We equip factories that build electric motors. Our cells need a floor-standing six-axis robot arm, delivered with its pneumatic gripper, to carry motor housings and rotors between machines.

1. Volume is 1,500 robots a year. This is a middle-priced product: uptime counts for more than the lowest price.
2. The arm carries 60 kg at its tool flange, gripper and workpiece included, and reaches 2.05 m from its turning axis to the wrist centre. It must do so anywhere in that reach, three shifts a day.
3. One gripper handles both workpieces without a tool change, one at a time, up to 8 kg. It grips housings 300 to 370 mm across from outside, and rotors by a shaft end of 40 to 60 mm.
4. A held part must stay held if air or electricity fails.
5. Speed is at least 150°/s on the three main axes, 220°/s on the next two and 320°/s on the last.
6. The arm turns at least 160° each way about its base. The forearm and the tool flange each roll a full turn each way, with the gripper working.
7. The flange follows ISO 9409-1-100-6-M8. Our cells supply 400 V three-phase, 24 V and air at 6 bar. The drives sit in our own cabinet.
8. The robot bolts to a concrete floor within 800 by 700 mm, plugs excluded, and weighs no more than 650 kg.
9. It works in coolant mist and metal dust at 5 to 45 °C, and drips no oil on the parts.
10. With the drives off, a fitter can free any single joint by hand. Joint positions survive a power cut.
11. Any motor can be changed without taking the arm apart.
12. The maker has general machining, gear cutting, sheet and plate work, welding, moulding presses, heat treatment, painting and electronics assembly. Suppliers offer castings, forgings, extrusions, pressings and standard drive parts. Nobody in this group grinds gear flanks.

---

**What the brief asks of the joints**

1. The worst static case is the arm stretched level. The 60 kg alone put 60 × 9.81 × 2.01 m = 1,180 Nm on the shoulder, taken at the flange face. With the links I estimate 3,170 Nm, and gear oil adds about 210 Nm.
2. The wrist's worst case is a part in the fingers, 521 mm off the flange axis and 455 mm ahead of the flange. I allow 10 kg there for the 8 kg asked.

**Keeping weight off the far end**

3. The links are 900 mm from shoulder to elbow, then 960 mm to the wrist with a 175 mm offset. The shoulder stands 175 mm ahead of axis 1, so the reach is 175 + 900 + √(960² + 175²) = 2,051 mm.
4. The wrist motors sit behind the elbow and drive through two concentric shafts, 33 and 15 mm across. Motors at the wrist would save the shafts and mitre gears. But two weigh 9.1 kg, and 1.1 m further out they would add about 100 Nm to axes 2 and 3. Their cables would also have to cross the rolling forearm.
5. Axis 2 has no balancer. A gas spring on a 0.2 m lever would need 8.5 kN to take off 1,700 Nm, in the space behind the shoulder where motor 1 stands. The price is a larger reducer, as the one in the model works above its life rating at full stretch.

**Torque, axis by axis**

6. Motor stall torque times ratio must cover the need, and the reducer usually sets the limit. Needs are estimates still to be tested. The products leave out gear losses and heat at 45 °C. Motor 2 has only 11% in hand, so its heating must be calculated over a full cycle, and a larger motor fitted if it falls short.

| Axis | Need, Nm | Motor × ratio, Nm | Rated, Nm |
|---|---|---|---|
| 1 | acceleration only | 13 × 128.9 = 1,675 | 1,400 |
| 2 | 3,170, plus 210 for oil | 22 × 171 = 3,762 | 3,100 |
| 3 | 1,000 | 13 × 145.6 = 1,893 | 1,500 |
| 4 | 243 | 4.5 × 62.4 = 281 | 255 |
| 5 | 242 | 4.5 × 106.1 = 477 | 268 |
| 6 | 89 | 4.5 × 69.1 = 311 | 122 |

7. Axis 1 swings about 630 kg m² (estimate). Its 3,700 Nm peak gives 5.9 rad/s², so 175°/s takes half a second. Its reducer bears 7,000 Nm of tilt against some 3,900 Nm static.
8. Axis 4 has no reducer but two spur stages, 17:160 and 19:126, which leaves one reducer fewer to buy. Backlash then matters: 0.05 mm in each mesh is 1.7 arcmin. An eccentric axle, turned from outside the closed case, sets one mesh. Shifting the motor sets the other.
9. Without flank grinding, hardening after cutting would leave distortion in the teeth. So the gears ahead of a reducer are of 42CrMo4 bar tempered to 30 HRC, with teeth cut last, true to the ground bore. Axis 4 carries too much for that, so its teeth are hardened and its seats ground true to them. That doesn't correct the flanks: trial wheels must show that 0.05 mm is enough, or the backlash must grow.

**Castings that are also oil tanks**

10. Base, frame, lower arm and forearm are ductile iron. The elbow, wrist and tilt housings are aluminium A356, to save weight on the upper arm. All are sand cast: cores form the closed rooms, which pressure dies could not release. They need 1.5° of draft, and 3 mm of stock on machined faces.
11. The lower arm is a box about 174 by 234 mm with 8 mm walls. At axis 2's peak of 7,800 Nm it bears about 20 MPa in bending. Torsion at the elbow end is worse, so the walls thicken inward there. I estimate ±103 MPa at that rim. The iron's grade must be chosen for fatigue at that stress, cast skin included, or the rim thickened.
12. The forearm runs in two taper roller bearings, preloaded by an M90 nut.

**One gripper, two workpieces**

13. Two 40 mm cylinders close the fingers, and two racks on one pinion keep them in step. A single cylinder would push one finger through the pinion. In theory each cylinder gives π/4 × 40² × 0.6 = 754 N. I count on 350 N at each pad after friction. At a friction of 0.5 the pads hold 350 N, against 78 N of weight. That is dry and at rest. The grip with coolant on the rubber and the arm accelerating isn't shown and must be tested; if it slips, the pads need grooves or the cylinders more bore.
14. The pads open to 416 mm and close to 276 mm.
15. Below, a 63 mm cylinder presses the rotor's shaft on to a steel toe with at most 1,870 N. The gap runs from 36 to 106 mm.
16. Both valves are bistable, behind a check valve, so they stay put when power or air goes.
17. Ribs, plates and hook are laser-cut aluminium, drilled afterwards. The body and fingers are milled.

**Cables through the turning base**

18. The harness lies in a full coil in the base, with 1,030 mm free, so that it can wind and unwind. It rises through a fixed tube in axis 1 with a 58 mm liner, and is gripped in rubber at the top.
19. Only an air hose and the valve cable pass the wrist, in a free loop of 1,290 mm.
20. A box on the base's rear holds the sockets, a resolver board with a backup cell, and a board with six brake-release buttons.

**Standing on the floor**

21. A welded steel pedestal 200 mm high stands on six M16 anchors. In a hard stop, at reducer 1's 7,000 Nm over about 0.4 m, two anchors share 17.5 kN. They stand 66 mm apart and pull on the same concrete. Set 125 mm deep in cracked C20/25 concrete, one would break out at about 7.7 × √20 × 125^1.5 = 48 kN, and the pair at 57 kN, three times the pull. So six bonded anchors for that depth come with the robot, chosen as pairs from their maker's tables. The manual asks for such concrete, at least 200 mm thick and 190 mm from any edge.

**Making**

- Sand cast and milled: base, frame, lower arm, housings, covers, connector box. The forearm is cast and turned.
- Turned, some hardened and ground: shafts, pins, carriers, flanges.
- Hobbed: spur gears. Milled: mitre teeth.
- Laser-cut: plates, gaskets, clamps. Pressed in moulds: dampers and cable seal.
- Bought: motors with brakes and resolvers, five reducers, bearings, seals, cylinders, valves, sockets, screws, anchors.

**Assembly and service**

1. Fit reducers 1 and 2 and their motors to the frame. Bolt the frame to the base from below, then push in the cable tube.
2. Hang the lower arm. Build elbow, forearm and wrist as one unit and bolt it on.
3. Fit the gripper's bracket and valves, then its head, which would otherwise cover the flange screws.
4. Lay and clamp the harness, then close the connector box and the base.
5. Mount on the pedestal, fill with oil (13.5 litres in the elbow, 9 in the wrist) and calibrate.

Each motor leaves with its pinion or input gear through its own pilot bore.

**Check against the brief**

- Volume: about 30 a week, which suits sand casting and machining, but the machine hours must be added up. Price: not costed, and must be before release.
- Reach: met, 2,051 mm.
- 60 kg anywhere, three shifts: missed at full stretch. Axis 2 needs about 3,380 Nm against a life rating of 3,100, though under half its peak. Reducer 2 must be a larger one of the same ratio, rated for at least 3,720 Nm, a tenth above that estimate. It adds weight and needs a wider seat in the frame. The load's centre must also stay within 0.42 m of axis 4, 0.44 m of axis 5 and 0.2 m of axis 6. Life in hours isn't shown for reducers, gears or harness, and needs a sum from the cells' cycle, and for the harness a bending test.
- 8 kg workpiece: to be tested with the rod locks on, as the estimate leaves axis 4 only 5% to spare at 10 kg without them.
- Housings and shafts: met, 276 to 416 mm and 36 to 106 mm.
- Hold on failure: missed in a long failure, and to be tested for leakage. Trapped air seeps away in time, so fingers and pusher need spring-applied rod locks. The gripper must make room for them, and a test must show that their play doesn't loosen the grip.
- Speed: met, 175, 250 and 360°/s. Motor 2 then runs at 4,990 of its 5,000 rpm.
- Base turn: met, ±180°; a swinging stop pin allows it.
- Full roll with the gripper working: missed for hose and cable life. The drives turn ±400°, but beyond half a turn the hose and valve cable bend more tightly than advised. They need rounded guides and longer loops, to be tested over a full turn.
- Flange and supplies: met, six M8 on a 100 mm circle round a 63 mm pilot; motors for 400 V, brakes and valves for 24 V, cylinders sized at 6 bar.
- Floor space: met, about 700 by 565 mm.
- Mass: met by estimate, 520 kg plus 20 kg of oil in elbow and wrist, and less in the other joints.
- Mist, temperature and oil: to be tested, with the gear covers at 0.3 bar.
- Freeing a joint: met, while the 24 V is on. The arm could then fall, so each button springs back and frees its brake only while it is held down, and a yellow plate beside the buttons says to prop the arm first. Position memory: to be tested.
- Motor change: met, with the oil drained and the arm propped, because the brake leaves with its motor. Motor 3 must come off before motors 5 and 6.

Two more weak spots remain. The rubber end stops hold the drives' peak torque and slow runs, not a full-speed impact. Axes 1 to 3 need stops that halt the loaded arm at full speed, which may cost travel. A full-peak stop of axis 2 exceeds reducer 1's tilt rating, and must be tested. Its drive must cap the torque to suit, which lengthens stops. How low the cap must be, and how far the arm then runs on, is still to be worked out for the stretched and the folded arm.

**Next**

1. Work the changes still open into the model below, which has none of them yet.
2. Hold its release for reducer 2, end stops, torque cap, rod locks, hose guides, longer hose loops and the open sums and tests above.

design.py (build123d, millimetres) builds the pieces and their assembly, and ends with product, the parts list, where each made piece names the folder of its shop programs. Its other words: bodies: what moves as one, the first standing still; joins: how the copies of a body hold; joints: a tree, each at 0 in the pose drawn; stops: copies that meet at the end of a range; couples: gears, screws, belts and cables; followers: pushed along until they touch; order: each copy with the way it comes from, and how far; show: about six seconds of the product at work; stands: false if it is held, hung or bolted down; mounted: what a wall, door or bench holds; yearly: how many are made in a year; spec: the ratings, loads, sizes and flows of such a product; drives: what moves each axis; tools: tool points with their payload; harnesses: wires and cables with their ends, holds and runs, cut to length. Part 1 of 5:

FILE: design.py
"""Six-axis handling robot (2.05 m reach, 60 kg) on a pedestal, with a double pneumatic gripper."""

import math
from dataclasses import dataclass
from functools import cache

from build123d import *


# ---------------------------------------------------------------- axes
PEDESTAL_HEIGHT = 200
SHOULDER_HEIGHT, SHOULDER_AHEAD = 495, 175
ARM_LENGTH = 900
ELBOW_OFFSET = 175
FOREARM_LENGTH = 960
FLANGE_REACH = 135
POSE = {1: 0, 2: 39, 3: 51, 4: 38, 5: -90, 6: 0}  # degrees from the calibration position
RANGE = {1: (-180, 180), 2: (-90, 150), 3: (-180, 75), 4: (-400, 400), 5: (-125, 120), 6: (-400, 400)}

# ---------------------------------------------------------------- shop sizes
DRAFT = 1.5
STOCK = 3  # on cast faces that are machined
GASKET, GASKET_SHEET = 1, 1.2  # fitted and free
FACE_CORD, FACE_GROOVE = 2, (2.7, 1.6)  # an O-ring between two faces; its groove's width and depth
TIGHT, SHRUNK = 0.02, 0.04  # interference of a bearing's seat, and of a gear's hub
CUP_TIGHT, TILT_TIGHT = 0.08, 0.05  # of the large cups and the tilt bearing in aluminium, which stay tight to 70 C
SLIDING = 0.02  # play of a bearing ring that floats
DOWEL_FLOAT = 2  # of a dowel along its slot
FINE = 1.5  # pitch of the M16 plugs, air inlet and piston rod
PITCH = {3: 0.5, 4: 0.7, 5: 0.8, 6: 1, 8: 1.25, 10: 1.5, 12: 1.75, 16: 2, 20: 2.5}
CLEAR = {3: 3.4, 4: 4.5, 5: 5.5, 6: 6.6, 8: 9, 10: 11, 12: 13.5, 16: 17.5}
HEAD = {3: 5.5, 4: 7, 5: 8.5, 6: 10, 8: 13, 10: 16, 12: 18, 16: 24}
SEAT = {3: 6.5, 4: 8, 5: 10, 6: 11, 8: 15, 10: 18, 12: 20, 16: 28}
WAYS = {"+X": (1, 0, 0), "-X": (-1, 0, 0), "+Y": (0, 1, 0), "-Y": (0, -1, 0), "+Z": (0, 0, 1), "-Z": (0, 0, -1)}
ACROSS = {"+X": "+Y", "-X": "-Y", "+Y": "-X", "-Y": "+X", "+Z": "+X", "-Z": "-X"}


def facing(way, x=0, y=0, z=0):
    """The work plane through a point that looks that way. Its y is the piece's z, or y on a level plane."""
    return Plane((x, y, z), x_dir=WAYS[ACROSS[way]], z_dir=WAYS[way])


def polar(radius, angle):
    return radius * math.cos(math.radians(angle)), radius * math.sin(math.radians(angle))


def ring(diameter, count, start=None):
    """Points evenly round a circle; they straddle the y axis unless a start angle is given."""
    first = 90 + 180 / count if start is None else start
    return [polar(diameter / 2, first + 360 * k / count) for k in range(count)]


def between(motor, near, far):
    """The heading from the origin of a shaft that lies so near to it, and so far from a motor."""
    span = math.hypot(*motor)
    return math.degrees(math.atan2(motor[1], motor[0]) + math.acos((near ** 2 + span ** 2 - far ** 2) / (2 * near * span)))


def grid(xs, ys):
    return [(x, y) for y in ys for x in xs]


def from_behind(points):
    return [(-x, *rest) for x, *rest in points]


def rounded(x0, y0, x1, y1, r):
    return [(x0 + r, y0 + r, r), (x1 - r, y0 + r, r), (x1 - r, y1 - r, r), (x0 + r, y1 - r, r)]


# ---------------------------------------------------------------- gearing: (module, teeth, teeth)
GEARS_1 = (2, 30, 115)
GEARS_4A, GEARS_4B = (1, 17, 160), (2, 19, 126)
GEARS_56A, GEARS_56B = (2.5, 19, 48), (2.5, 48, 32)  # motor pinion to idler, and idler to drive shaft
GEARS_WRIST = (2.5, 48, 48)
REDUCER_RATIO = {1: 33.62, 2: 171, 3: 145.61, 5: 63, 6: 41}
SPAN_1, SPAN_4A, SPAN_4B, SPAN_56A, SPAN_56B, SPAN_WRIST = (
    m * (a + b) / 2 for m, a, b in (GEARS_1, GEARS_4A, GEARS_4B, GEARS_56A, GEARS_56B, GEARS_WRIST))

# Servo motors: square, length, pilot, screw circle, screw, shaft, shaft length (IEC 60072 flanges)
MOTOR_LARGE = (176, 255, 114.3, 200, 12, 30, 62)
MOTOR_MEDIUM = (126, 236, 110, 145, 8, 24, 55)
MOTOR_SMALL = (96, 172, 80, 100, 6, 19, 60)

# Screw rings of the reducers: case, then carrier
CASE_RING = {1: ring(264, 16), 2: ring(304, 16), 3: ring(258, 12), 5: ring(138, 12), 6: ring(124, 8)}
CARRIER_RING = {1: ring(172, 12), 3: ring(152, 16), 5: ring(76, 10), 6: ring(46, 8)}
CARRIER_DOWELS = {5: [(0, 38)], 6: [(32, 0)]}
HORSESHOE_RING = [polar(112, 270 + 14 * (k - 6.5)) for k in range(14)]  # carrier 2, round the arm's nose
WINDOW_RING = [polar(112, 90 + 19 * k) for k in (-1, 0, 1)]  # carrier 2, behind the arm's window
CLAMP_HOLES = [(-30, 0), (30, 0)]

# ---------------------------------------------------------------- base: z from its underside, y to the rear
BASE_PARTING, BASE_TOP, BASE_SEAT, BASE_REAR, BOX_TOP = 10, 146, 143, 283, 185
FEET = (180, 60, -60)
FOOT_BOLTS = [polar(239, 90 + foot + side) for foot in FEET for side in (-4, 4)]
RIBS = [-90 + 20 * k for k in range(-6, 7)]
BOX_MIDDLE = 98
BOX_SCREWS = grid((-158, 0, 158), (-71, 71))
BASE_EQUIPMENT, BASE_BUMPER = grid((-138, 138), (226, 276)), (95, 250)
BASE_WASHER = (17, 30, 3)  # ISO 7089 M16
FIXTURE_HOLES = [polar(150, a) for a in (20, 160, 200, 240, 260, 280, 300, 340)]  # tapped and plugged after milling
# The oil of axis 1 runs down through the reducer's carrier, and along a rib under the roof to a plug in the outer wall
DRAIN_1, DRAIN_MOUTH = (-67, 0), (-205, 0, 98)
BOTTOM_SEAT, BOTTOM_LEDGE, BOTTOM_RIM, BOTTOM_OPENING, BOTTOM_SCREWS = 13, 28, 200, 178, ring(380, 9, 90)  # the cover under the cable coil
TUBE_PILOT, TUBE_SEAL = 78, (75, 95, 10)

# ---------------------------------------------------------------- frame: as the base; x toward the shoulder motor
FRAME_FOOT, MOTOR_1_SEAT, MOTOR_2_SEAT, REDUCER_2_SEAT = 180, 305, 68, -20
SHOULDER = (-SHOULDER_AHEAD, SHOULDER_HEIGHT)
# The stop pin swings aside on the base's rib until it lies against the end of its slot, 3 degrees past each end of axis 1.
STOP, STOP_PIVOT, STOP_MOUTH, STOP_SWING = 36, 262, 234, 23
STOP_SLOT = STOP / 2 / math.cos(math.radians(STOP_SWING)) + (STOP_PIVOT - STOP_MOUTH) * math.tan(math.radians(STOP_SWING))
CALIBRATION_LUGS = [polar(188, 118), polar(188, 192)]
FRAME_BOSS, FRAME_CREST, OIL_1 = (63, -45, 613), 688, 250
FRAME_GUSSET = [(-124, 262), (124, 262), (124, 282, 10), (30, 342), (-66, 342), (-124, 282, 10)]  # x, z; carries the rear post out to the drum's wall
WINDOW_LEDGE, WINDOW_SPACER, WINDOW_SCREWS = 296, 10, [(70, 0), (86, 0)]  # under the clamp at the head of the cable tube

# ---------------------------------------------------------------- lower arm: z from axis 2 to axis 3
ARM_FOOT, ARM_HEAD, ARM_WALL = -112, -252, 8  # faces on reducers 2 and 3
ARM_ROWS = [  # z, outer face, inner face, half depth, corner
    (20, -282, -124, 133, 26), (150, -302, -130, 131, 26), (280, -322, -150, 126, 26), (525, -352, -178, 117, 26),
    (640, -361, -200, 113, 26), (700, -365, -224, 111, 26), (755, -366, -252, 109, 26), (810, -366, -258, 107, 25),
    (860, -365, -258, 106, 24), (905, -359, -258, 105, 23), (945, -341, -258, 99, 22), (980, -319, -258, 80, 21),
    (1015, -301, -258, 44, 18)]
ARM_BEAD = {755: 4, 810: 12, 860: 20}  # z: what the outer and side walls gain inward, toward the rim of the head's pocket
ARM_CLAMPS = [(-312, 195), (-373, 735)]  # face, z
ARM_STOPS = [(-82, 215, 35), (-188, 720, 14)]  # x, z, half width between the dampers
DAMPER = (48, 36)  # 24 of rubber stand over the screw's head
ARM_BOSSES = [(-313, 265), (-345, 510)]
ARM_RIB = (22, 26)  # width and depth of the rib behind each pair of equipment holes, which runs on to a riser
ARM_PANEL = rounded(-35, 250, 35, 450, 30)  # sunk 2 into the outer face
ARM_BUMPER = (-290, -123, 486)
ARM_PORT = (-173, 0, 520)

# ---------------------------------------------------------------- elbow: z along axis 4 from abreast of axis 3, y away from axis 3
CASE_SEAM, ELBOW_NOSE, MOTOR_4_SEAT, MOTOR_56_SEAT = -275, 90, -160, -240
REDUCER_3_SEAT, ADAPTER_SEAT, MOTOR_3_SEAT = -206, -140, -120
REAR_BEARING, FRONT_BEARING = -222, 34  # each 32 wide from there
MOTOR_4 = (205, 0)
MOTOR_5, MOTOR_6 = (55, -171), (-55, -171)
MOTOR_PLAY = 0.6  # in the pilots of motors 4 to 6: each is shifted to set its mesh, and then screwed tight
LAYSHAFT_HEADING = between(MOTOR_4, SPAN_4B, SPAN_4A)
LAYSHAFT = polar(SPAN_4B, LAYSHAFT_HEADING)
# The layshaft runs on one eccentric axle. Turned from outside the closed case and locked by its nut, this moves it 0.15 to or from the axis 4 wheel
ECCENTRIC, AXLE_JOURNAL, AXLE_ANGLE = 0.15, 14, LAYSHAFT_HEADING + 90
AXLE_AT = tuple(a - b for a, b in zip(LAYSHAFT, polar(ECCENTRIC, AXLE_ANGLE)))
AXLE_SEAT, COLLAR_SEAT, AXLE_NUT_SEAT = -225.3, 12, 30  # z of the housing, and twice z of the cover
AXLE_THREAD, AXLE_WASHER, AXLE_NUT = 12, (13, 24, 2.5), (18, 10.8)  # ISO 7089 and ISO 4032 M12
IDLER_5 = polar(SPAN_56B, between(MOTOR_5, SPAN_56B, SPAN_56A))
IDLER_SEATS = {5: (*IDLER_5, 33.2), 6: (-IDLER_5[0], IDLER_5[1], 38.8)}  # x, y, and z of the cover
COVER_PLUG = (0, 222)
# Elbow and wrist are filled by measure, with 13.5 and 9 litres of oil, so that their gears dip with the forearm down too
GEAR_CASE = [(228, 0, 68), (134, 55, 104), (0, 0, 160), (-55, -171, 94), (55, -171, 94), (212, -135, -55)]
CASE_ROOF = [(-300, 59), (120, 59, 200), (330, 24)]  # one roof over all the gears, flat at 59 and falling to some 30 at the edge beside motor 4
CASE_SCREWS = [(284, 8), (204, 116), (80, 148), (-51, 140), (-140, 51), (-144, -85), (-118, -225), (0, -254), (118, -225), (160, -96), (250, -53)]
CASE_DOWELS = [(15, 145), (60, -254)]
CASE_RIM = 14  # thick enough to feed the screws' bosses
ELBOW_CLAMPS = [facing("+Y", -80, 106, 42), facing("+Y", 78, 106, 50)]
# The cover's z runs outward from its joint face, and its y toward axis 3.

# ---------------------------------------------------------------- forearm: z as the elbow
JOURNAL_END, WRIST_SEAM, FOREARM_FLANGE = -258, 450, (200, 16)
# The lock nut draws the two taper bearings to 8 kN of preload; the wheel behind it touches only the journal's end
NUT_THREAD, NUT, NUT_RELIEF, NUT_SPACER = (90, 2), (120, 26), (87, -224.5, -220.5), 5
WHEEL_SPIGOT, CARRIER_SPIGOT = 52, 92  # each goes into an end of the forearm, through an O-ring
FOREARM_SKIN = [(86, 96), (85, 250, 400), (81, 385, 200), (82, 424)]
FOREARM_ROOM = [(23, -232), (36, -205), (36, 70), (78, 110, 12), (77, 250), (73, 385), (72, 420, 8), (43, 426)]
WRIST_RING = [polar(92, side * angle) for side in (1, -1) for angle in range(30, 151, 24)]  # none lies behind the side pads
WRIST_DOWELS, CARTRIDGE_RING, WHEEL_RING = ring(182, 2), ring(120, 4), ring(70, 8)

# ---------------------------------------------------------------- wrist: z along axis 4 from the wrist centre, x along axis 5
WRIST_REAR = WRIST_SEAM - FOREARM_LENGTH
CROSS = -2 * SPAN_WRIST  # where the drive shafts turn the corner
FORK_GAP, REDUCER_5_SEAT, WRIST_FLOOR, COVER_SEAM, TRUNNION_SEAT = 111, 108, 120, 140, -138
WRIST_ROWS = [(-520, -101, 101, 101, 98), (-480, -98, 98, 100, 93), (-410, -92, 92, 103, 68), (-320, -90, 90, 108, 36), (-265, -90, 90, 109, 30)]
CHEEK = [(0, 0, 82), (-1, CROSS, 79), (0, -405, 32), (1, CROSS, 79)]
CHEEK_ROOF = [(-480, 13), (-330, 28, 80), (-150, 34, 150), (150, 34)]
CHEEK_SCREWS = [(0, 73), *grid((-72, 72), (-60, -180)), *grid((-44, 44), (-335,)), (0, -428)]
WRIST_GUIDE = (0, 97.5, WRIST_REAR + 11)
IDLER_SEAT, IDLER_HEAD = 117.8, 163
CENTRING = 56  # a ring through the cheek centres the carrier of reducer 5
TRUNNION_RING, CROSS_RING = ring(100, 6), ring(110, 4)
# A rubber ring is stretched over a stud inside the idle cheek. The tilt housing's lug meets it 2 degrees past each end of axis 5
STUD_AT, STUD, STUD_LENGTH, WRIST_DAMPER, DAMPER_STRETCH = (35, -111), 32, 28, 60, 2
# The cover's z runs outward from its joint face, and its x along axis 4.

# ---------------------------------------------------------------- tilt housing: z along axis 6 from the wrist centre
TILT_DRIVEN, TILT_IDLE, TILT_NOSE = 90, -106, 96
TILT_BEARING, TILT_SHOULDER, TILT_SEAL = (50, 80, 16), -80, (58, 80, 8)  # bearing 6010 runs in the oil, behind a DIN 3760 lip seal
TILT_LUG, TILT_LUG_SIDES = [(-38, 10), (51, 10), (107, 66, 6), (0, 115), (-38, 113, 4)], (83, 105)

# ---------------------------------------------------------------- connector box: z outward from its joint face, y up
BOX = rounded(-172, -84, 172, 84, 16)
BOX_DEPTH, BOX_WALL = 88, 6
BUTTON_ROW = 39
BUTTONS = [(25 + 18 * k, BUTTON_ROW) for k in range(6)]
POWER_INLET, SIGNAL_INLET, AIR_INLET = (85, -32), (-10, -40), (-135, -48)
BRAKE_BOARD, MEASURING_BOARD = (70, BUTTON_ROW - 4), (-85, 22)  # their middles
BRAKE_POSTS, MEASURING_POSTS = grid((-62, 0, 62), (-19, 19)), grid((-55, 55), (-32, 32))
BOARD_POSTS = [(x + u, y + v) for (x, y), posts in ((BRAKE_BOARD, BRAKE_POSTS), (MEASURING_BOARD, MEASURING_POSTS)) for u, v in posts]
POST_TOP, EARTH_POST = 74.6, (-75, -48, 70)  # the 13 mm buttons end 0.4 under their rubber skin

# ---------------------------------------------------------------- drive train
BACKLASH, MITRE_BACKLASH, AXIS_4_BACKLASH = 0.06, 0.12, 0.025  # off each tooth; axis 4, which has no reducer, is left 1.7 arcmin
GEAR_WIDTH = 10
OUTER_SHAFT, INNER_SHAFT, SHAFT_END = 30, 15, 12
SHAFT_SEAL = (32, 42, 7)
THRUST, THRUST_WASHER, END_FLOAT = (28, 4), (28, 1.5), 0.2  # outside and width of a needle thrust bearing, and of a bronze washer
IDLER_ROOM, IDLER_FLOAT = 18.8, 0.5  # between an idler's two washers, and its end play there
SHAFT_BEARING = 47  # outside of bearing 6906
SHAFT_SEAT = SHAFT_BEARING - TIGHT
# A ring holds the outer shaft's front bearing both ways, beside its mitre gear; the rear one floats 1 each way in the axis 4 wheel.
CARRIER_NOSE, RETAINER_RING = 64, ring(55, 3, 90)
KEYS = {12: (4, 4, 12, 2.5), 19: (6, 6, 40, 3.5), 24: (8, 7, 32, 4), 30: (6, 4, 14, 2.5), 90: (10, 6, 18, 3)}  # DIN 6885: width, height, length, depth in the shaft
MITRE_LARGE, MITRE_SMALL = (3, 30, 12, 40, 63), (3, 18, 10, 23, 39.8)  # module, teeth, face, front and back from the apex
LAYERS = (WRIST_FLOOR, WRIST_FLOOR + 18 + THRUST[1] + END_FLOAT)  # the trains of axes 5 and 6 under the wrist cover
WHEEL_5 = -280
WHEEL_6 = WHEEL_5 - 19 - THRUST[1] - END_FLOAT
ORING_CORD, LOCK_WASHER = 3, 0.6

# ---------------------------------------------------------------- pedestal
PLATE = 20
PEDESTAL_TUBE = (324, 8)
PEDESTAL_FIXTURE = ring(298, 3)  # inside the tube; both plates are screwed down there while their edges are broken
ANCHORS = [polar(272, 90 + foot + side) for foot in FEET for side in (-7, 7)]

# ---------------------------------------------------------------- gripper: z out of the tool flange, y toward the fingertips
TOOL_RING, TOOL_DOWEL = ring(100, 6, 0), [(0, 50)]  # ISO 9409-1-100-6-M8
RIB_X, RIB = 66, 12
BACK_PLATE, BODY_BACK, BODY_FRONT, FRONT_FACE = 350, 365, 430, 440
BODY = (-143, 20, 143, 298)
BODY_ROOM = (-125, 55, 125, 285)
PINION_Y, RACK_Z, RACK_OFFSET, CYLINDER_OFFSET = 190, 402, 26, 62
RACK_GEAR = (2, 18)
RACK_END, FINGER_IN, FINGER_THICK, FINGER_TIP, STROKE = -20, 218, 34, 640, 70
GUIDE, GUIDE_Z, UPPER_GUIDE_Y, LOWER_GUIDE_Y = 20, 457, 300, 184
SUPPORTS = [(-121, UPPER_GUIDE_Y, 0), (0, UPPER_GUIDE_Y, 0), (121, UPPER_GUIDE_Y, 0), (-41, LOWER_GUIDE_Y, 180), (111, LOWER_GUIDE_Y, 180)]
SUPPORT_SCREWS, SUPPORT_DOWELS = [(-8, -24), (8, -24)], [(-12, -14), (12, -14)]
FRONT_SCREWS = grid((-134, 134), (89, 145, 235)) + grid((-124, -62, 0, 62, 124), (44,))
BODY_SCREWS, RIB_FRONT_SCREWS, RIB_REAR_SCREWS = grid((-40, 40), (36, 150)), (0, -110, -230), (-30, 30)
PAD_SCREWS = grid((438, 472), (455, 588))
TAB_SCREWS = [(432, 622), (432, 415)]
PUSHER_X, PUSHER_Z, PUSHER_TOP = 10, 402.5, -25
PUSHER_SCREWS = grid((PUSHER_X - 16, PUSHER_X + 16), (PUSHER_TOP - 17, PUSHER_TOP - 148))
HOOK_SCREWS, HOOK_END = [(325, -60), (325, -200)], -400
CLIP_SCREWS = [(325, -112), (325, -172)]
HOSE_ARM_AT = (262, -185)
VALVE_Z = 205
WEB_Y, WEB_SCREWS = 18, range(60, 281, 55)
BUSH, ROD_SEAT = 24, GUIDE - 0.06
FINGER_PORTS = (17, 104)


# ================================================================ features
def belt(circles, inset=0.0):
    """The outline of a belt laid anticlockwise round circles (x, y, r); it leaves those with r < 0 outside."""
    wheels = [(Vector(x, y), r - inset) for x, y, r in circles]
    if len(wheels) == 1:
        return Wire.make_circle(wheels[0][1], Plane(wheels[0][0]))
    leave = [math.degrees(math.atan2((b - a).Y, (b - a).X) - math.acos((ra - rb) / (b - a).length))
             for (a, ra), (b, rb) in zip(wheels, wheels[1:] + wheels[:1])]
    edges = []
    for k, ((a, ra), (b, rb)) in enumerate(zip(wheels, wheels[1:] + wheels[:1])):
        wrap = (leave[k] - leave[k - 1]) % (360 if ra > 0 else -360)
        arc = [a + Vector(*polar(ra, leave[k - 1] + wrap * f)) for f in (0, 0.5, 1)]
        edges += [Edge.make_three_point_arc(*arc), Edge.make_line(arc[2], b + Vector(*polar(rb, leave[k])))]
    return Wire(edges)


def slab(plane, circles, height, inset=0.0):
    return Solid.extrude(plane * Face(belt(circles, inset)), plane.z_dir * height)


def taper(plane, circles, levels):
    """A ruled solid through the same outline at levels (height, inset)."""
    return Solid.make_loft([plane.offset(z) * belt(circles, inset) for z, inset in levels], ruled=True)


def pad(plane, circles, height, edge=0, back=0, inset=0.0, draft=DRAFT):
    """A cast pad, drafted away from the plane: height in front of it, back behind it, with rounded edges."""
    lean = math.tan(math.radians(draft))
    solid = taper(plane, circles, [(z, inset + abs(z) * lean) for z in ([-back] if back else []) + [0, height]])
    ends = solid.edges().group_by(Axis(plane.origin, plane.z_dir))
    return solid.fillet(edge, ends[-1] + (ends[0] if back else [])) if edge else solid


def outline(points):
    """A face through corners (x, y) or (x, y, radius)."""
    face = Face(Wire.make_polygon([p[:2] for p in points]))
    for x, y, r in (p for p in points if len(p) == 3):
        face = face.fillet_2d(r, [face.vertices().sort_by_distance((x, y, 0))[0]])
    return face


def prism(plane, points, height):
    return Solid.extrude(plane * outline(points), plane.z_dir * height)


def spun(points, plane=Plane.XY):
    """A body of revolution about the plane's normal, from corners (r, z) or (r, z, radius)."""
    section = Plane(plane.origin, x_dir=plane.x_dir, z_dir=-plane.y_dir)
    return Solid.revolve(section * outline(points), 360, Axis(plane.origin, plane.z_dir))


def rod(diameter, start, end, plane=Plane.XY, at=(0, 0)):
    return Solid.make_cylinder(diameter / 2, end - start, Plane(plane.from_local_coords((*at, start)), plane.x_dir, plane.z_dir))


def block(x0, x1, y0, y1, z0, z1):
    return Solid.make_box(x1 - x0, y1 - y0, z1 - z0, Plane((x0, y0, z0)))


def row_at(rows, z):
    """The row at z, on curves that pass through the given rows and never overshoot them."""
    rates = [[(v - u) / (b[0] - a[0]) for u, v in zip(a, b)] for a, b in zip(rows, rows[1:])]
    slopes = [rates[0], *([2 * p * q / (p + q) if p * q > 0 else 0 for p, q in zip(a, b)] for a, b in zip(rates, rates[1:])), rates[-1]]
    k = max(i for i in range(len(rates)) if rows[i][0] <= z)
    h = rows[k + 1][0] - rows[k][0]
    t = (z - rows[k][0]) / h
    return [(1 + 2 * t) * (1 - t) ** 2 * a + t * (1 - t) ** 2 * h * p + t * t * (3 - 2 * t) * b + t * t * (t - 1) * h * q
            for a, b, p, q in zip(rows[k], rows[k + 1], slopes[k], slopes[k + 1])]


def limb(rows, start, end, count, wall=0.0, plane=Plane.XY, draft=3):
    """A smooth body along z through rows (z, x0, x1, half depth, corner radius), crowned at y = 0 for its draft."""
    sections = []
    for k in range(count):
        z, x0, x1, half, r = row_at(rows, start + (end - start) * k / (count - 1))
        y = half - r
        lean = y * math.tan(math.radians(draft))
        corners = [(x1 - r - lean, -y), (x1 - r, 0), (x1 - r - lean, y), (x0 + r + lean, y), (x0 + r, 0), (x0 + r + lean, -y)]
        sections.append(plane.offset(z) * belt([(*c, r) for c in corners], wall))
    return Solid.make_loft(sections)


def hood(circles, roof, edge, wall=0.0):
    """A cover's body on z = 0: a drafted outline under a roof line (x, z). With wall, the room inside it."""
    line = [(x, z - wall, *r) for x, z, *r in roof]
    under = prism(facing("-Y", y=400), [(line[0][0], -50), *line, (line[-1][0], -50)], 800)
    solid = (pad(Plane.XY.offset(-STOCK), circles, 100, inset=wall) & under).solid()
    brim = [e for e in solid.edges() if e.bounding_box().min.Z > 0 and
            sum(f.normal_at().Z > 0.5 for f in solid.faces() if e in f.edges()) == 1]
    return solid.fillet(edge - wall, brim)


def drum(points, plane):
    """A cast body of revolution whose ends are drafted both ways along the plane's x."""
    r, start, end = max(p[0] for p in points) + 5, points[0][1] + 0.1, points[-1][1] - 0.1
    lean = r * math.tan(math.radians(DRAFT))
    side = Plane(plane.origin + plane.y_dir * r, x_dir=plane.x_dir, z_dir=-plane.y_dir)
    return spun(points, plane) & prism(side, [(0, start), (r, start + lean), (r, end - lean), (0, end), (-r, end - lean), (-r, start + lean)], 2 * r)


@dataclass
class Flat:
    """A face milled down to the plane inside box (x0, y0, x1, y1)."""
    plane: Plane
    box: tuple
    stock: float = STOCK + 1

    def cuts(self):
        return [slab(self.plane, rounded(*self.box, 10), self.stock)]


@dataclass
class Bore:
    """A seat below the plane, opened from a cored hole. above: it is also cleared so far over the plane."""
    plane: Plane
    d: float
    depth: float
    cored: float = 0
    lead: float = 0.8
    above: float = 0

    def cuts(self):
        r = self.d / 2
        mouth = [(r, -self.lead), (r + self.lead, 0)] if self.lead else [(r, self.above)]
        return [spun([(0, -self.depth), (r, -self.depth), *mouth, (0, mouth[-1][1])], self.plane)]


@dataclass
class Holes:
    """Drilled holes below the plane. thread: tapped M d so deep. seat: counterbored so wide from above down to the plane."""
    plane: Plane
    points: list
    d: float
    depth: float
    thread: float = 0
    seat: float = 0
    above: float = 0
    reamed: bool = False
    pitch: float = 0

    def cuts(self):
        r = (self.d - self.pitch) / 2
        top = max(self.seat, self.d) / 2
        wall = [(r, -self.thread), (self.d / 2, -self.thread)] if 0 < self.thread < self.depth else [(self.d / 2, -self.depth)] * bool(self.thread)
        mouth = [(self.d / 2, 0), (top, 0)] if self.seat else []
        hole = spun([(0, -self.depth - r * math.tan(math.radians(20))), (r, -self.depth), *wall, *mouth, (top, self.above), (0, self.above)])
        return [place * hole for place in self.places()]

    def places(self, lift=0.0):
        return [self.plane.location * Pos(x, y, lift) for x, y in self.points]

    def threads(self):
        return [{"male": False, "d": self.d, "pitch": self.pitch, "from": list(a.position), "to": list(b.position)}
                for a, b in zip(self.places(), self.places(-self.thread))]


@dataclass
class Slot:
    """A straight slot below the plane, along its x axis."""
    plane: Plane
    length: float
    width: float
    depth: float

    def cuts(self):
        return [slab(self.plane, [(side * self.length / 2, 0, self.width / 2) for side in (-1, 1)], -self.depth)]


def dowel_slot(plane, at, d, depth):
    """A slot that points at the middle of the face: a spigot centres the joint, and the dowel only stops it turning"""
    middle = plane.from_local_coords(at)
    return Slot(Plane(middle, x_dir=middle - plane.origin, z_dir=plane.z_dir), DOWEL_FLOAT, d, depth)


def mark(way, x, y, z):
    """A drilled witness mark. The two of an axis line up in its calibration position"""
    return Holes(facing(way, x, y, z), [(0, 0)], 4, 2, above=1.5)


def shrunk(shaft):
    """The bore of a hub that goes on to this shaft warm."""
    return shaft - (SHRUNK if shaft >= 20 else TIGHT)


def tapped(plane, points, size, thread, pitch=None, **more):
    return Holes(plane, points, size, thread + math.ceil(2.5 * PITCH[size]), thread, pitch=pitch or PITCH[size], **more)


def ring_seat(plane, bore):
    """A step at the mouth of a bore, for an O-ring round the spigot that goes into it."""
    return Bore(plane, bore + 2 * FACE_GROOVE[0], FACE_GROOVE[1], bore, 0)


def passed(plane, points, size, depth, sunk=0):
    """Clearance holes for screws whose heads bear on the plane, sunk so far under the face."""
    return Holes(plane, points, CLEAR[size], depth, seat=SEAT[size] if sunk else 0, above=sunk)


def machine(work):
    """Cuts a piece's faces, seats and holes from the part that is being built."""
    if work:
        add([cut for feature in work.values() for cut in feature.cuts()], mode=Mode.SUBTRACT)


def threads_of(work):
    return [t for f in work.values() if isinstance(f, Holes) and f.thread for t in f.threads()]


@dataclass
class Round:
    """A turned piece along z: from start, steps (diameter, up to z) outside and inside; a bore of 0 is solid."""
    start: float
    outside: list
    inside: list = ()
    lead: float = 0.5

    def line(self, inner=False):
        """Corners (r, z) from the start to the end, with a chamfer on each edge."""
        steps = (self.inside or [(0, self.outside[-1][1])]) if inner else self.outside
        sign, z, points = -1 if inner else 1, self.start, []
        for k, (d, end) in enumerate(steps):
            proud = [d and (not 0 <= n < len(steps) or sign * (d - steps[n][0]) > 2 * self.lead) for n in (k - 1, k + 1)]
            r, edge = d / 2, d / 2 - sign * self.lead
            points += [(edge, z), (r, z + self.lead)] if proud[0] else [(r, z)]
            points += [(r, end - self.lead), (edge, end)] if proud[1] else [(r, end)]
            z = end
        return points

    def solid(self):
        return spun(self.line() + self.line(True)[::-1])


def turned(shape, work=None):
    with BuildPart() as piece:
        add(shape.solid())
        machine(work or {})
    return piece.part


# ================================================================ castings
def core_print(radius, plane, length=45):
    return drum([(0, 0), (radius, 0), (radius, length), (0, length)], plane)


@cache
def base_skin():
    level = Plane.XY.offset(BASE_PARTING)
    with BuildPart() as skin:
        add(spun([(0, BASE_PARTING), (216, BASE_PARTING), (212, 100, 10), (197, 128, 8), (118, 133, 5), (116, BASE_TOP + STOCK), (0, BASE_TOP + STOCK)]))
        box = Solid.make_loft([level * belt(rounded(-177, 110, 177, BASE_REAR + 5.8, 12)),
                               Plane.XY.offset(BOX_TOP) * belt(rounded(-172, 218, 172, BASE_REAR + 2.5, 12))], ruled=True)
        add(box.fillet(5, box.edges().group_by(Axis.Z)[-1]))
        foot = pad(level, [(0, 215, 60), (-55, 247, 12), (-64, 190, 12), (64, 190, 12), (55, 247, 12)], 28, 3, BASE_PARTING + STOCK)
        gussets = [Solid.make_loft([Plane.XY.offset(z) * belt([(x, 175, r), (x, y, r)]) for z, y, r in ((36, 246, 10), (122, 188, 7))], ruled=True) for x in (-48, 48)]
        add([Rot(Z=angle) * foot for angle in FEET])
        add([Rot(Z=angle) * gusset for angle in FEET for gusset in gussets])
        add([Rot(Z=angle) * pad(Plane.XY.offset(-4), [(0, 262, 10), (0, 290, 10)], 12, 5, draft=8) for angle in FEET], mode=Mode.SUBTRACT)  # a notch under each toe
        add([pad(Plane.XY.offset(124), [(*polar(110, a), 9), (*polar(180, a), 12)], 15, 3, draft=5) for a in RIBS])
        add(pad(Plane.XY.offset(125), [(0, 163, 13), (0, 215, 13)], 57, 2, draft=5))  # meets the stop pin
    return skin.part


@cache
def base_room():
    with BuildPart() as room:
        ledge = [(BOTTOM_OPENING, BASE_PARTING), (BOTTOM_OPENING, BOTTOM_SEAT + 4, 3), (204, BOTTOM_LEDGE, 8)]  # the cable coil rides up its slope
        add(spun([(0, -30), (200, -30), (205, BASE_PARTING), *ledge, (201, 90, 8), (190, 110, 6), (110, 112), (102, 118), (36, 118), (34, 180), (0, 180)]))
        add(prism(facing("+X", -162), [(128, 21), (262, 21, 6), (262, 174, 6), (225, 174, 6)], 324))
        add(slab(facing("+Y", y=250, z=BOX_MIDDLE), rounded(-148, -61, 148, 61, 12), 50))
        add(pad(facing("-Z", y=125, z=128), rounded(-42, -14, 72, 14, 8), 52 + STOCK), mode=Mode.SUBTRACT)
        add(pad(facing("-Z", z=120), [(-DRAIN_1[0], 0, 12), (-DRAIN_MOUTH[0], 0, 19)], 38, 6), mode=Mode.SUBTRACT)
        add([rod(20, 163, BOX_TOP, at=at) for at in (*BASE_EQUIPMENT[:2], BASE_BUMPER)], mode=Mode.SUBTRACT)  # they keep these holes blind
    return room.part


BASE_WORK = {
    "fixture": Holes(facing("+Z", z=134), FIXTURE_HOLES, CLEAR[6], 25),
    "plugs": tapped(facing("+Z", z=132), FIXTURE_HOLES, 8, 12),
    "front foot": Flat(facing("-Z"), (-82, -280, 82, -150)),
    "left foot": Flat(facing("-Z"), (112, 20, 262, 190)),
    "right foot": Flat(facing("-Z"), (-262, 20, -112, 190)),
    "top": Flat(facing("+Z", z=BASE_TOP), (-122, -122, 122, 122)),
    "rear": Flat(facing("+Y", y=BASE_REAR), (-180, 5, 180, 190), 7),
    "pilot": Bore(facing("+Z", z=BASE_TOP), 212, BASE_TOP - BASE_SEAT, 68),
    "tube seat": Bore(facing("-Z", z=121), 107, 0, 68, 0, 4),
    "tube": Bore(facing("-Z", z=121), TUBE_PILOT, 24, 68),
    "tube O-ring": ring_seat(facing("-Z", z=121), TUBE_PILOT),
    "cover seat": Bore(facing("-Z", z=BOTTOM_SEAT), 2 * BOTTOM_RIM + 4, 0, 2 * BOTTOM_OPENING - 4, 0, 4),
    "cover": tapped(facing("-Z", z=BOTTOM_SEAT), BOTTOM_SCREWS, 6, 14),
    "drain": tapped(facing("-X", *DRAIN_MOUTH), [(0, 0)], 16, 14, FINE, seat=26, above=8),
    "drain way": Holes(facing("-X", *DRAIN_MOUTH), [(0, 0)], 12, DRAIN_1[0] - DRAIN_MOUTH[0] + 1),
    "oil way": Holes(facing("+Z", z=BASE_SEAT), [DRAIN_1], 8, BASE_SEAT - DRAIN_MOUTH[2]),
    "guide holes": Holes(facing("+Z", z=38), [polar(262, 90 + foot) for foot in FEET], 12, 39),
    "bolts": Holes(facing("+Z", z=36), FOOT_BOLTS, CLEAR[16], 37, seat=BASE_WASHER[1] + 2, above=4),
    "carrier": passed(facing("-Z", z=120), CARRIER_RING[1], 12, 24, 38),
    "tube screws": tapped(facing("-Z", z=121), ring(96, 3, 90), 5, 11),
    "stops": tapped(facing("+Z", z=139), [polar(175, a) for a in RIBS], 8, 9),
    "box": tapped(facing("+Y", y=BASE_REAR, z=BOX_MIDDLE), BOX_SCREWS, 6, 13),
    "clamp face": Flat(facing("-Z", y=125, z=76), (-52, -24, 82, 24)),
    "clamp": tapped(facing("-Z", y=125, z=76), CLAMP_HOLES, 6, 13),
    "earth": tapped(facing("-Z", -58, 125, 76), [(0, 0)], 5, 11),
    "equipment": tapped(facing("+Z", z=BOX_TOP), BASE_EQUIPMENT, 8, 7),
    "mark 1": mark("+Z", 152, 0, 131),
    "bumper": tapped(facing("+Z", *BASE_BUMPER, BOX_TOP), [(0, 0)], 6, 14),
}


def make_base():
    with BuildPart() as base:
        add(base_skin())
        add(base_room(), mode=Mode.SUBTRACT)
        machine(BASE_WORK)
    return base.part


@cache
def frame_skin():
    side, shoulder = facing("+X"), facing("+X", 0, *SHOULDER)
    with BuildPart() as skin:
        add(pad(side, [(*SHOULDER, 184), (-185, 292, 42), (38, 285, 27), (35, 420, 31)], 42, 9, 48))
        add(pad(side, rounded(SHOULDER[0] - 32, FRAME_CREST - 24, SHOULDER[0] + 32, FRAME_CREST, 10), 28, 4, 46))
        add(pad(facing("-X", -12), [(-SHOULDER[0], FRAME_CREST, 4)], 40, draft=-DRAFT), mode=Mode.SUBTRACT)  # sighting groove of axis 2
        add(spun([(148, 43), (150, 37), (165, 37, 4), (170, 43)], shoulder), mode=Mode.SUBTRACT)  # a gutter round the motor's boss
        add(spun([(0, 30), (156, 30), (149, 62, 10), (0, 62)], shoulder))
        add(pad(side, [(*FRAME_BOSS[1:], 13)], FRAME_BOSS[0] + 2, 2))
        add(pad(shoulder.offset(55), rounded(-92, -92, 92, 92, 18), MOTOR_2_SEAT + STOCK - 55))
        add(pad(side, [(-34, 630, 32), (-110, 620, 30), (-12, 530, 24)], 14, 6, 14))  # lifting eye
        add(pad(side, [(-30, 633, 13), (-22, 613, 7)], 20, back=20, draft=-5), mode=Mode.SUBTRACT)
        add(pad(side, rounded(-42, 304, 46, 386, 24), 60, back=60, draft=-4), mode=Mode.SUBTRACT)  # cable window
        add(drum([(0, 174), (143, 174), (143, 270, 14), (120, 295, 25), (0, 302)], Plane.XY))
        add(pad(side, rounded(74, 238, 215, MOTOR_1_SEAT + 5, 12), 70, 6, 70))
        add(pad(side, rounded(-203, STOP_MOUTH, -105, 322, 12), 52, 7, 102))  # carries the stop pin, and meets the forward damper
        add([pad(facing(way, 38 * s), rounded(-170 * s - 22, 262, -170 * s + 22, 298, 10), 90, draft=-3) for way, s in (("+X", 1), ("-X", -1))], mode=Mode.SUBTRACT)
        add(pad(side, rounded(14, 391, 62, 415, 8), 20, 4, 102))  # meets the backward damper
        add(pad(side, rounded(50, 280, 64, 400, 6), 20, 3, 72))  # a rib under it
        add(pad(side, rounded(42, 250, 68, 360, 6), 140, back=140) & prism(facing("-Y", y=100), FRAME_GUSSET, 100))
        add(pad(side, rounded(-30, 196, 10, 284, 12), 20, 2, 148))
        add(pad(facing("+X", 134), [(0, OIL_1, 27)], 13, 2, draft=30))
        add([pad(side, [(SHOULDER[0] + y, SHOULDER[1] + z, 13)], 50, 4, 10) for y, z in CALIBRATION_LUGS])
    return skin.part


@cache
def frame_rooms():
    with BuildPart() as lower:  # oil space of axis 1
        add(spun([(0, 170), (116, 170), (116, 220), (126, 230, 6), (126, 273, 8), (112, 283, 6), (0, 283)]))
        add(core_print(116, facing("+Z", z=130)))
        add(spun([(0, 247), (57, 247, 4), (57, 286), (51, 290), (51, 312), (0, 312)], facing("+Z", y=SPAN_1)))
        add(core_print(51, facing("+Z", y=SPAN_1, z=305)))
    with BuildPart() as upper:  # oil space of axis 2
        add(spun([(0, -90), (156, -90), (160, -48), (160, -23), (138, -23), (138, 12), (168, 14, 4), (168, 30, 4), (142, 31), (136, 49, 6),
                  (54, 49), (52, 110), (0, 110)], facing("+X", 0, *SHOULDER)))
        add(pad(facing("+X", 10), [(-185, 322, 14), (-85, 330, 22)], 20, 5, 18))
        add(pad(facing("+X", 22), [(-150, 335, 20), (-100, 350, 20)], 7, 0, 7))
    return lower.part, upper.part


FRAME_WORK = {
    "fixture": Holes(facing("+X", 51, *SHOULDER), CALIBRATION_LUGS + [(4, -220)], CLEAR[6], 90),  # two take the calibration pins
    "foot": Flat(facing("-Z", z=FRAME_FOOT), (-148, -148, 148, 148), 6),
    "reducer 1": Bore(facing("-Z", z=FRAME_FOOT), 240, 48, 230),
    "seal face": Bore(facing("-Z", z=284), 100, 0, 0, 0, 2),
    "seal": Bore(facing("-Z", z=284), *TUBE_SEAL[1:]),
    "cable way": Bore(facing("-Z", z=294), 80, 29, 0, 0),
    "case 1": tapped(facing("-Z", z=FRAME_FOOT), CASE_RING[1], 10, 21),
    "stop slot": Flat(facing("-Z", y=-SHOULDER_AHEAD, z=STOP_PIVOT + 22), (-STOP_SLOT, -STOP / 2 - 0.25, STOP_SLOT, STOP / 2 + 0.25), 51),
    "stop pivot": Holes(facing("-Y", y=-204, z=STOP_PIVOT), [(0, 0)], 12 - SHRUNK, 60, seat=SEAT[12], above=19, reamed=True),  # on a spot face
    "motor 1 face": Flat(facing("+Z", y=SPAN_1, z=MOTOR_1_SEAT), (-82, -72, 82, 84), 6),
    "motor 1 pilot": Bore(facing("+Z", y=SPAN_1, z=MOTOR_1_SEAT), MOTOR_MEDIUM[2], 22, 100),
    "motor 1": tapped(facing("+Z", y=SPAN_1, z=MOTOR_1_SEAT), ring(MOTOR_MEDIUM[3], 4), 8, 18),
    "recess": Bore(facing("-X", REDUCER_2_SEAT, *SHOULDER), 328, 0, 274, 0, 29),
    "reducer 2": Bore(facing("-X", REDUCER_2_SEAT, *SHOULDER), 284, 36, 274),
    "case 2": tapped(facing("-X", REDUCER_2_SEAT, *SHOULDER), CASE_RING[2], 12, 23),
    "motor 2 face": Flat(facing("+X", MOTOR_2_SEAT, *SHOULDER), (-96, -96, 96, 96)),
    "motor 2 pilot": Bore(facing("-X", 49, *SHOULDER), MOTOR_LARGE[2], 23, 104, 0, 1),
    "motor 2": tapped(facing("+X", MOTOR_2_SEAT, *SHOULDER), ring(MOTOR_LARGE[3], 4), 12, 24),
    "oil 2": tapped(facing("+X", 60, *SHOULDER), [(0, 120), (0, -120)], 16, 17, FINE, seat=26, above=3),
    "oil 1": tapped(facing("+X", 143, 0, OIL_1), [(0, 0)], 16, 22, FINE, seat=26, above=5),
    "oil level 1": tapped(facing("+X", 69, SPAN_1, 279), [(0, 0)], 16, 17, FINE, seat=26, above=2),  # filled to here, the gears lie in oil
    "window ledge": Flat(facing("+X", 60), (-26, WINDOW_LEDGE, 26, WINDOW_LEDGE + 22), 46),
    "window clamp": tapped(facing("+Z", z=WINDOW_LEDGE), WINDOW_SCREWS, 6, 15),
    "boss": tapped(facing("+X", *FRAME_BOSS), [(0, 0)], 8, 16, seat=26, above=3),
    **{f"skirt {way}": tapped(facing(way, 138 * s, 0, 191), [(0, 0)], 6, 8, seat=18, above=11) for way, s in (("+X", 1), ("-X", -1))},
    "mark 1": mark("+X", 143, 0, 208),
    "clamp": tapped(facing("-X", -148, -10, 240), [(y, x) for x, y in CLAMP_HOLES], 6, 12),
}


def make_frame():
    with BuildPart() as frame:
        add(frame_skin())
        add(frame_rooms(), mode=Mode.SUBTRACT)
        machine(FRAME_WORK)
    return frame.part


@cache
def arm_panel():
    return slab(facing("-X", -290), ARM_PANEL, 70) - limb(ARM_ROWS, 200, 500, 7, 2)


@cache
def arm_skin():
    parting = facing("-Y")
    with BuildPart() as skin:
        add(limb(ARM_ROWS, 20, 1015, 22))
        add(arm_panel(), mode=Mode.SUBTRACT)
        add([prism(facing("-X"), [(-150, z + 8 * way), (0, z), (150, z + 8 * way), (150, z - 30 * way), (-150, z - 30 * way)], 400)
             for z, way in ((30, 1), (1010, -1))], mode=Mode.SUBTRACT)
        add(pad(facing("-Y", y=-20), [(-330, 915, 34), (-330, 1040, 34), (-420, 1040, 20), (-420, 765, 20)], 130, draft=-DRAFT), mode=Mode.SUBTRACT)  # the head's pocket lies open to the front
        add(drum([(0, 105.5), (138, 105.5), (138, 156, 8), (0, 156)], facing("-X")))
        add(drum([(0, 140), (90, 140), (86, 275, 16), (0, 275)], facing("-X")))
        add(drum([(0, 253), (140, 253), (140, 297, 10), (0, 297)], facing("-X", z=ARM_LENGTH)))
        add(drum([(0, 246), (110, 246), (110, 270), (0, 270)], facing("-X", z=ARM_LENGTH)))
        add([pad(parting, rounded(x - STOCK, z - 15, x + 25, z + 15, 5), 42, 0, 42) for x, z in ARM_CLAMPS])
        add(pad(parting, [(-67, 198, 10), (-67, 236, 10), (-160, 305, 10), (-150, 190, 10)], ARM_STOPS[0][2], 4, ARM_STOPS[0][2]))
        add(pad(parting, [(-170, 701, 8), (-170, 739, 8), (-260, 739, 8), (-215, 640, 8)], ARM_STOPS[1][2], 3, ARM_STOPS[1][2]))
        add(pad(parting, rounded(-200, ARM_PORT[2] - 52, ARM_PORT[0] + STOCK, ARM_PORT[2] + 52, 6), 40, 3, 40))
        add(pad(parting, rounded(-171, 383, -150, 407, 8), 30, 4, 30))
        add(pad(facing("-Y", ARM_BUMPER[0], -112, ARM_BUMPER[2]), rounded(-30, -30, 30, 30, 8), -112 - ARM_BUMPER[1], 2))
    return skin.part

@cache
def arm_prints():
    """The core's ends, which leave the openings at both hubs, the screw window and the port."""
    return [drum([(0, 68), (65, 68), (65, 200), (0, 200)], facing("-X")),
            drum([(0, 210), (40, 210), (40, 276), (90, 276, 4), (90, 400), (0, 400)], facing("-X", z=ARM_LENGTH)),
            Solid.make_loft([facing("-X", x, 0, 109) * belt([(-37, -2, 27), (37, -2, 27), (0, 2, 29)]) for x in (-260, -345)])
            & pad(facing("-Y"), rounded(-340, 0, -200, 200, 10), 80, back=80),
            drum([(0, -40), (22, -40), (22, 25), (0, 25)], facing("+X", *ARM_PORT))]


@cache
def arm_room():
    rows = [(z, x0 + ARM_BEAD.get(z, 0), x1, half - ARM_BEAD.get(z, 0), r) for z, x0, x1, half, r in ARM_ROWS if z <= max(ARM_BEAD)]
    with BuildPart() as room:
        add(limb(rows, 48, 850, 18, ARM_WALL))
        add(rod(290, 100, 149, facing("-X")), mode=Mode.SUBTRACT)
        add(rod(230, 240, 275, facing("-X", z=ARM_LENGTH)), mode=Mode.SUBTRACT)
        add([pad(facing("-Y", x, 140, z), rounded(-30, -ARM_RIB[0] / 2, ARM_RIB[1], ARM_RIB[0] / 2, 5), 207, 4, draft=0) for x, z in ARM_BOSSES], mode=Mode.SUBTRACT)
        add(pad(facing("-Y"), [(x + 5, z, 9) for x, z in (ARM_CLAMPS[0], ARM_BOSSES[0])], 12, 4, 12), mode=Mode.SUBTRACT)  # feeds the lower clamp's pad
        add(pad(facing("-Y", *ARM_PORT), rounded(-36, -44, -9, 44, 5), 32, 3, 32))  # the inner face's two pads are hollow
        add(pad(facing("-Y"), rounded(-185, 390, -158, 400, 4), 22, 3, 22))
        add(spun([(0, 152), (79, 152, 8), (77, 264, 10), (0, 268)], facing("-X")))
        add(pad(facing("-Y"), [(-84, 208, 8), (-84, 228, 8), (-170, 292, 8), (-165, 200, 8)], 17, 4, 17))
        for end in arm_prints():
            add(end)
    return room.part


ARM_WORK = {
    "foot": Flat(facing("+X", ARM_FOOT), (-140, -140, 140, 140), 8),
    "head": Bore(facing("+X", ARM_HEAD, 0, ARM_LENGTH), 230, 0, 50, 0, 8),
    "foot pilot": Bore(facing("+X", ARM_FOOT), 140, 10, 128),
    "head pilot": Bore(facing("+X", ARM_HEAD, 0, ARM_LENGTH), 90, 30, 78),
    "port face": Flat(facing("+X", *ARM_PORT), (-46, -58, 46, 58)),
    "port": Bore(facing("+X", *ARM_PORT), 50, 22, 42),
    "horseshoe": passed(facing("-X", -146), HORSESHOE_RING, 12, 36, 12),
    "window": passed(facing("-X", -146), WINDOW_RING, 12, 36, 6),
    "carrier": passed(facing("-X", -274, 0, ARM_LENGTH), CARRIER_RING[3], 10, 24, 4),
    **{f"clamp face {k}": Flat(facing("-X", x, 0, z), (-46, -20, 46, 20)) for k, (x, z) in enumerate(ARM_CLAMPS)},
    **{f"clamp {k}": tapped(facing("-X", x, 0, z), CLAMP_HOLES, 6, 12) for k, (x, z) in enumerate(ARM_CLAMPS)},
    **{f"equipment {k}": tapped(facing("-X", x, 0, z), [(-55, 0), (55, 0)], 8, 16, seat=26, above=9) for k, (x, z) in enumerate(ARM_BOSSES)},
    **{f"damper {k}{way}": tapped(facing(way + "Y", x, half * side, z), [(0, 0)], 6, 13)
       for k, (x, z, half) in enumerate(ARM_STOPS) for way, side in (("+", 1), ("-", -1))},
    "bumper": tapped(facing("-Y", *ARM_BUMPER), [(0, 0)], 6, 16),
    "mark 2": mark("-X", -153, *polar(126, 192)),
    "mark 3": mark("+Y", -268, 140, ARM_LENGTH),
}


def make_lower_arm():
    with BuildPart() as arm:
        add(arm_skin())
        add(arm_room(), mode=Mode.SUBTRACT)
        machine(ARM_WORK)
    return arm.part


@cache
def elbow_skin():
    seam, web = Plane.XY.offset(CASE_SEAM - STOCK), Plane.XY.offset(-250)
    front = facing("+Y", y=60)
    with BuildPart() as skin:
        add(pad(seam, GEAR_CASE, 33, 8))
        add(pad(seam, [(226, 0, 67), (134, 55, 101), (20, 115, 39), (60, -58, 42)], 58, 12))
        add([pad(Plane.XY.offset(z), [(LAYSHAFT[0] + x, LAYSHAFT[1] + y, r)], 40, draft=-DRAFT)
             for z, r, (x, y) in ((-251, 45, polar(142, 58)), (-235, 20, polar(113, 58)))], mode=Mode.SUBTRACT)  # two scoops
        add(pad(Plane.XY.offset(-230), [(*LAYSHAFT, 36)], 24, 6))  # over the layshaft's axle
        add(spun([(0, -250), (128, -250), (128, -244), (114.5, -242, 10), (108, ELBOW_NOSE + STOCK), (0, ELBOW_NOSE + STOCK)]))
        add(pad(web, rounded(80, -59, 270, 59, 22), 86, 6))
        add(pad(facing("+Z", *MOTOR_4, -170), rounded(-50, -50, 50, 50, 10), MOTOR_4_SEAT + STOCK + 170))
        add(pad(facing("+Z", 0, MOTOR_5[1], -250), rounded(-105, -50, 105, 50, 10), MOTOR_56_SEAT + STOCK + 250))
        add(pad(web, [(-132, 20, 24), (-134, -62, 22), (-70, -60, 22), (-70, 45, 24)], 330, 12))  # neck
        add(pad(web, [(-142, -60, 14), (-138, -205, 14)], 140))
        add(spun([(0, 122), (148, 122, 8), (148, 158), (145, 160), (145, -REDUCER_3_SEAT + STOCK), (0, -REDUCER_3_SEAT + STOCK)], facing("-X", y=-ELBOW_OFFSET)))
        add(spun([(0, 100), (86, 100), (86, 143), (112, 143), (116, 133), (137, 133, 6), (137, 172, 6), (106, 174), (106, 220), (0, 220)], facing("-X", y=-ELBOW_OFFSET)), mode=Mode.SUBTRACT)
        for lug in ([(-153, 190, 14), (-139.5, 131, 14), (-103, 120, 14), (-131, 188, 14)], [(7.5, 70.5, 14), (-20, 102, 14), (-74, 92, 14), (-52, 68.5, 14)]):
            add(pad(facing("+X", -150), lug, 24, 4, 56))  # they meet the dampers
        add(pad(front, rounded(-68, -158, 68, -44, 8), 58, 4))
        add([pad(front, rounded(-49, z - 13, 49, z + 13, 6), 68 + STOCK) for z in (-170, -36)])
        add([taper(front, rounded(-49, z - 13, 49, z + 13, 6), [(20, -10), (56, -9), (66, 2.5)]) for z in (-170, -36)])  # the ledges' blends
        add(Solid.make_loft([front.offset(y) * belt([(0, z, 2), (0, -112, r)]) for y, z, r in ((57, -145, 7), (66, -116, 4))], ruled=True))  # a wedge guards the plug
        add([pad(plane.offset(-70), rounded(-16, -39, 16, 39, 8), 70 + STOCK) for plane in ELBOW_CLAMPS])
    return skin.part


@cache
def elbow_room():
    with BuildPart() as room:
        add(pad(Plane.XY.offset(CASE_SEAM - STOCK), GEAR_CASE, 24, 3, 30, CASE_RIM))
        add(pad(Plane.XY.offset(-260), [(226, 0, 52), (134, 55, 86), (0, 0, 100)], 32, 4))
        add(pad(Plane.XY.offset(-240), rounded(118, -48, 258, 48, 16), 62, 5))
        add(rod(56, -228, -170, at=LAYSHAFT), mode=Mode.SUBTRACT)
        add([rod(19, CASE_SEAM - STOCK, -240, at=at) for at in CASE_SCREWS + CASE_DOWELS], mode=Mode.SUBTRACT)
        add(spun([(0, -240), (66, -240), (66, -193), (62, -193), (62, -180), (104, -176, 8), (100, 18, 8), (66, 22), (66, 37), (71, 37),
                  (71, 71), (91, 71), (89, 130), (0, 130)]))
        add(pad(Plane.XY.offset(-262), rounded(-146, -72, -86, 30, 16), 326, 8) - rod(292, 112, 160, facing("-X", y=-ELBOW_OFFSET)))
        add(pad(Plane.XY.offset(-262), [(-88, -46, 15)], 276, 4))
        add([pad(facing("+Z", *at, z - 22), [(0, 0, 37)], 50) for at, z in ((MOTOR_4, MOTOR_4_SEAT), (MOTOR_5, MOTOR_56_SEAT), (MOTOR_6, MOTOR_56_SEAT))])
    return room.part


ELBOW_WORK = {
    "seam": Flat(facing("-Z", z=CASE_SEAM), (-300, -270, 165, 165)),
    "nose": Flat(facing("+Z", z=ELBOW_NOSE), (-116, -122, 122, 122)),
    "seal": Bore(facing("+Z", z=ELBOW_NOSE), 190, 22, 140),
    "front bearing": Bore(facing("+Z", z=68), 150 - CUP_TIGHT, 68 - FRONT_BEARING, 128),
    "rear bearing": Bore(facing("-Z", z=REAR_BEARING + 32), 140 - CUP_TIGHT, 0, 120, 0, 39),
    "axle face": Bore(facing("-Z", *AXLE_AT, AXLE_SEAT), 44, 0, 0, 0, 4),
    "axle": Holes(facing("-Z", *AXLE_AT, AXLE_SEAT), [(0, 0)], AXLE_JOURNAL, 12, reamed=True),
    "cover": tapped(facing("-Z", z=CASE_SEAM), from_behind(CASE_SCREWS), 6, 14),
    "dowels": Holes(facing("-Z", z=CASE_SEAM), from_behind(CASE_DOWELS), 8, 12, reamed=True),
    "dowel drifts": Holes(facing("-Z", z=CASE_SEAM), from_behind(CASE_DOWELS), CLEAR[6], 58),
    "motor 4 face": Flat(facing("+Z", *MOTOR_4, MOTOR_4_SEAT), (-62, -64, 64, 64)),
    "motor 4 pilot": Bore(facing("+Z", *MOTOR_4, MOTOR_4_SEAT), MOTOR_SMALL[2] + MOTOR_PLAY, 20, 70),
    "motor 4": tapped(facing("+Z", *MOTOR_4, MOTOR_4_SEAT), ring(MOTOR_SMALL[3], 4), 6, 13),
    "motor 5 and 6 face": Flat(facing("+Z", 0, MOTOR_5[1], MOTOR_56_SEAT), (-108, -62, 116, 53)),
    **{f"motor {n} pilot": Bore(facing("-Z", *at, -254), MOTOR_SMALL[2] + MOTOR_PLAY, 18, 70, 0, 1) for n, at in ((5, MOTOR_5), (6, MOTOR_6))},
    **{f"motor {n}": tapped(facing("-Z", *at, -254), ring(MOTOR_SMALL[3], 4), 6, 19) for n, at in ((5, MOTOR_5), (6, MOTOR_6))},
    "barrel": Bore(facing("-X", REDUCER_3_SEAT, -ELBOW_OFFSET), 300, 0, 200, 0, 4),
    "reducer 3": Bore(facing("-X", REDUCER_3_SEAT, -ELBOW_OFFSET), 220, ADAPTER_SEAT - REDUCER_3_SEAT, 168),
    "adapter pilot": Bore(facing("-X", ADAPTER_SEAT, -ELBOW_OFFSET), 180, 20, 170),
    "adapter O-ring": ring_seat(facing("-X", ADAPTER_SEAT, -ELBOW_OFFSET), 180),
    "case 3": tapped(facing("-X", REDUCER_3_SEAT, -ELBOW_OFFSET), CASE_RING[3], 10, 27),
    "adapter": tapped(facing("-X", ADAPTER_SEAT, -ELBOW_OFFSET), ring(196, 4), 6, 11),
    "ledges": Flat(facing("+Y", y=128), (-52, -186, 52, -18)),
    "equipment": tapped(facing("+Y", y=128), [(-36, -170), (36, -170), (-36, -36)], 8, 14),
    "guide": tapped(facing("+Y", -36, 128, -36), [(0, 0)], 8, 18),
    "oil": tapped(facing("+Y", 0, 116, -92), [(0, 0)], 16, 19, FINE, seat=26, above=3),
    "mark 3": mark("-Z", -196, -ELBOW_OFFSET, -145),
    "mark 4": mark("+Z", 0, 102, ELBOW_NOSE),
    **{f"clamp face {k}": Flat(plane, (-26, -52, 26, 52)) for k, plane in enumerate(ELBOW_CLAMPS)},
    **{f"clamp {k}": tapped(plane, [(y, x) for x, y in CLAMP_HOLES], 6, 13) for k, plane in enumerate(ELBOW_CLAMPS)},
}


def make_elbow_housing():
    with BuildPart() as housing:
        add(elbow_skin())
        add(elbow_room(), mode=Mode.SUBTRACT)
        machine(ELBOW_WORK)
    return housing.part


def cover_casting(circles, roof, edge, wall, bosses):
    """A cast cover's skin and its room, with bosses (x, y, radius, from z) that hang from its roof."""
    with BuildPart() as room:
        add(hood(circles, roof, edge, wall))
        add([pad(Plane.XY.offset(z), [(x, y, r)], 100, draft=-DRAFT) for x, y, r, z in bosses], mode=Mode.SUBTRACT)
    return hood(circles, roof, edge), room.part


def cover(skin, room, work):
    with BuildPart() as casting:
        add(skin)
        add(room, mode=Mode.SUBTRACT)
        machine(work)
    return casting.part


@cache
def elbow_cover_casting():
    bosses = [(x, -y, 9.5, -STOCK) for x, y in CASE_SCREWS + CASE_DOWELS] + [(*COVER_PLUG, 14, 45)]
    bosses += [(AXLE_AT[0], -AXLE_AT[1], 22, COLLAR_SEAT - STOCK)]
    bosses += [(x, -y, 15, z - STOCK) for x, y, z in IDLER_SEATS.values()]
    return cover_casting([(x, -y, r) for x, y, r in GEAR_CASE[::-1]], CASE_ROOF, 28, 6, bosses)


UNDER_COLLAR = facing("-Z", AXLE_AT[0], -AXLE_AT[1], COLLAR_SEAT)
ELBOW_COVER_WORK = {
    "seam": Flat(facing("-Z"), (-300, -165, 165, 270)),
    "axle face": Bore(UNDER_COLLAR, 48, 0, 0, 0, 4),
    "axle": Holes(UNDER_COLLAR, [(0, 0)], AXLE_JOURNAL, AXLE_NUT_SEAT - COLLAR_SEAT + 2, reamed=True),
    "axle O-ring": ring_seat(UNDER_COLLAR, AXLE_JOURNAL),
    "axle nut": Bore(facing("+Z", AXLE_AT[0], -AXLE_AT[1], AXLE_NUT_SEAT), 32, 0, 0, 0, 30),
    **{f"idler {n} face": Bore(facing("-Z", x, -y, z), 36, 0, 0, 0, 4) for n, (x, y, z) in IDLER_SEATS.items()},
    **{f"idler {n}": Holes(facing("-Z", x, -y, z), [(0, 0)], SHAFT_END, 15, reamed=True) for n, (x, y, z) in IDLER_SEATS.items()},
    "oil": tapped(facing("+Z", z=57), [COVER_PLUG], 16, 16, FINE, seat=26, above=3),
    "dowels": Holes(facing("-Z"), [(-x, -y) for x, y in CASE_DOWELS], 8, 10, reamed=True),
    "screws": passed(facing("+Z", z=13), [(x, -y) for x, y in CASE_SCREWS], 6, 15, 48),
}


def make_elbow_cover():
    return cover(*elbow_cover_casting(), ELBOW_COVER_WORK)
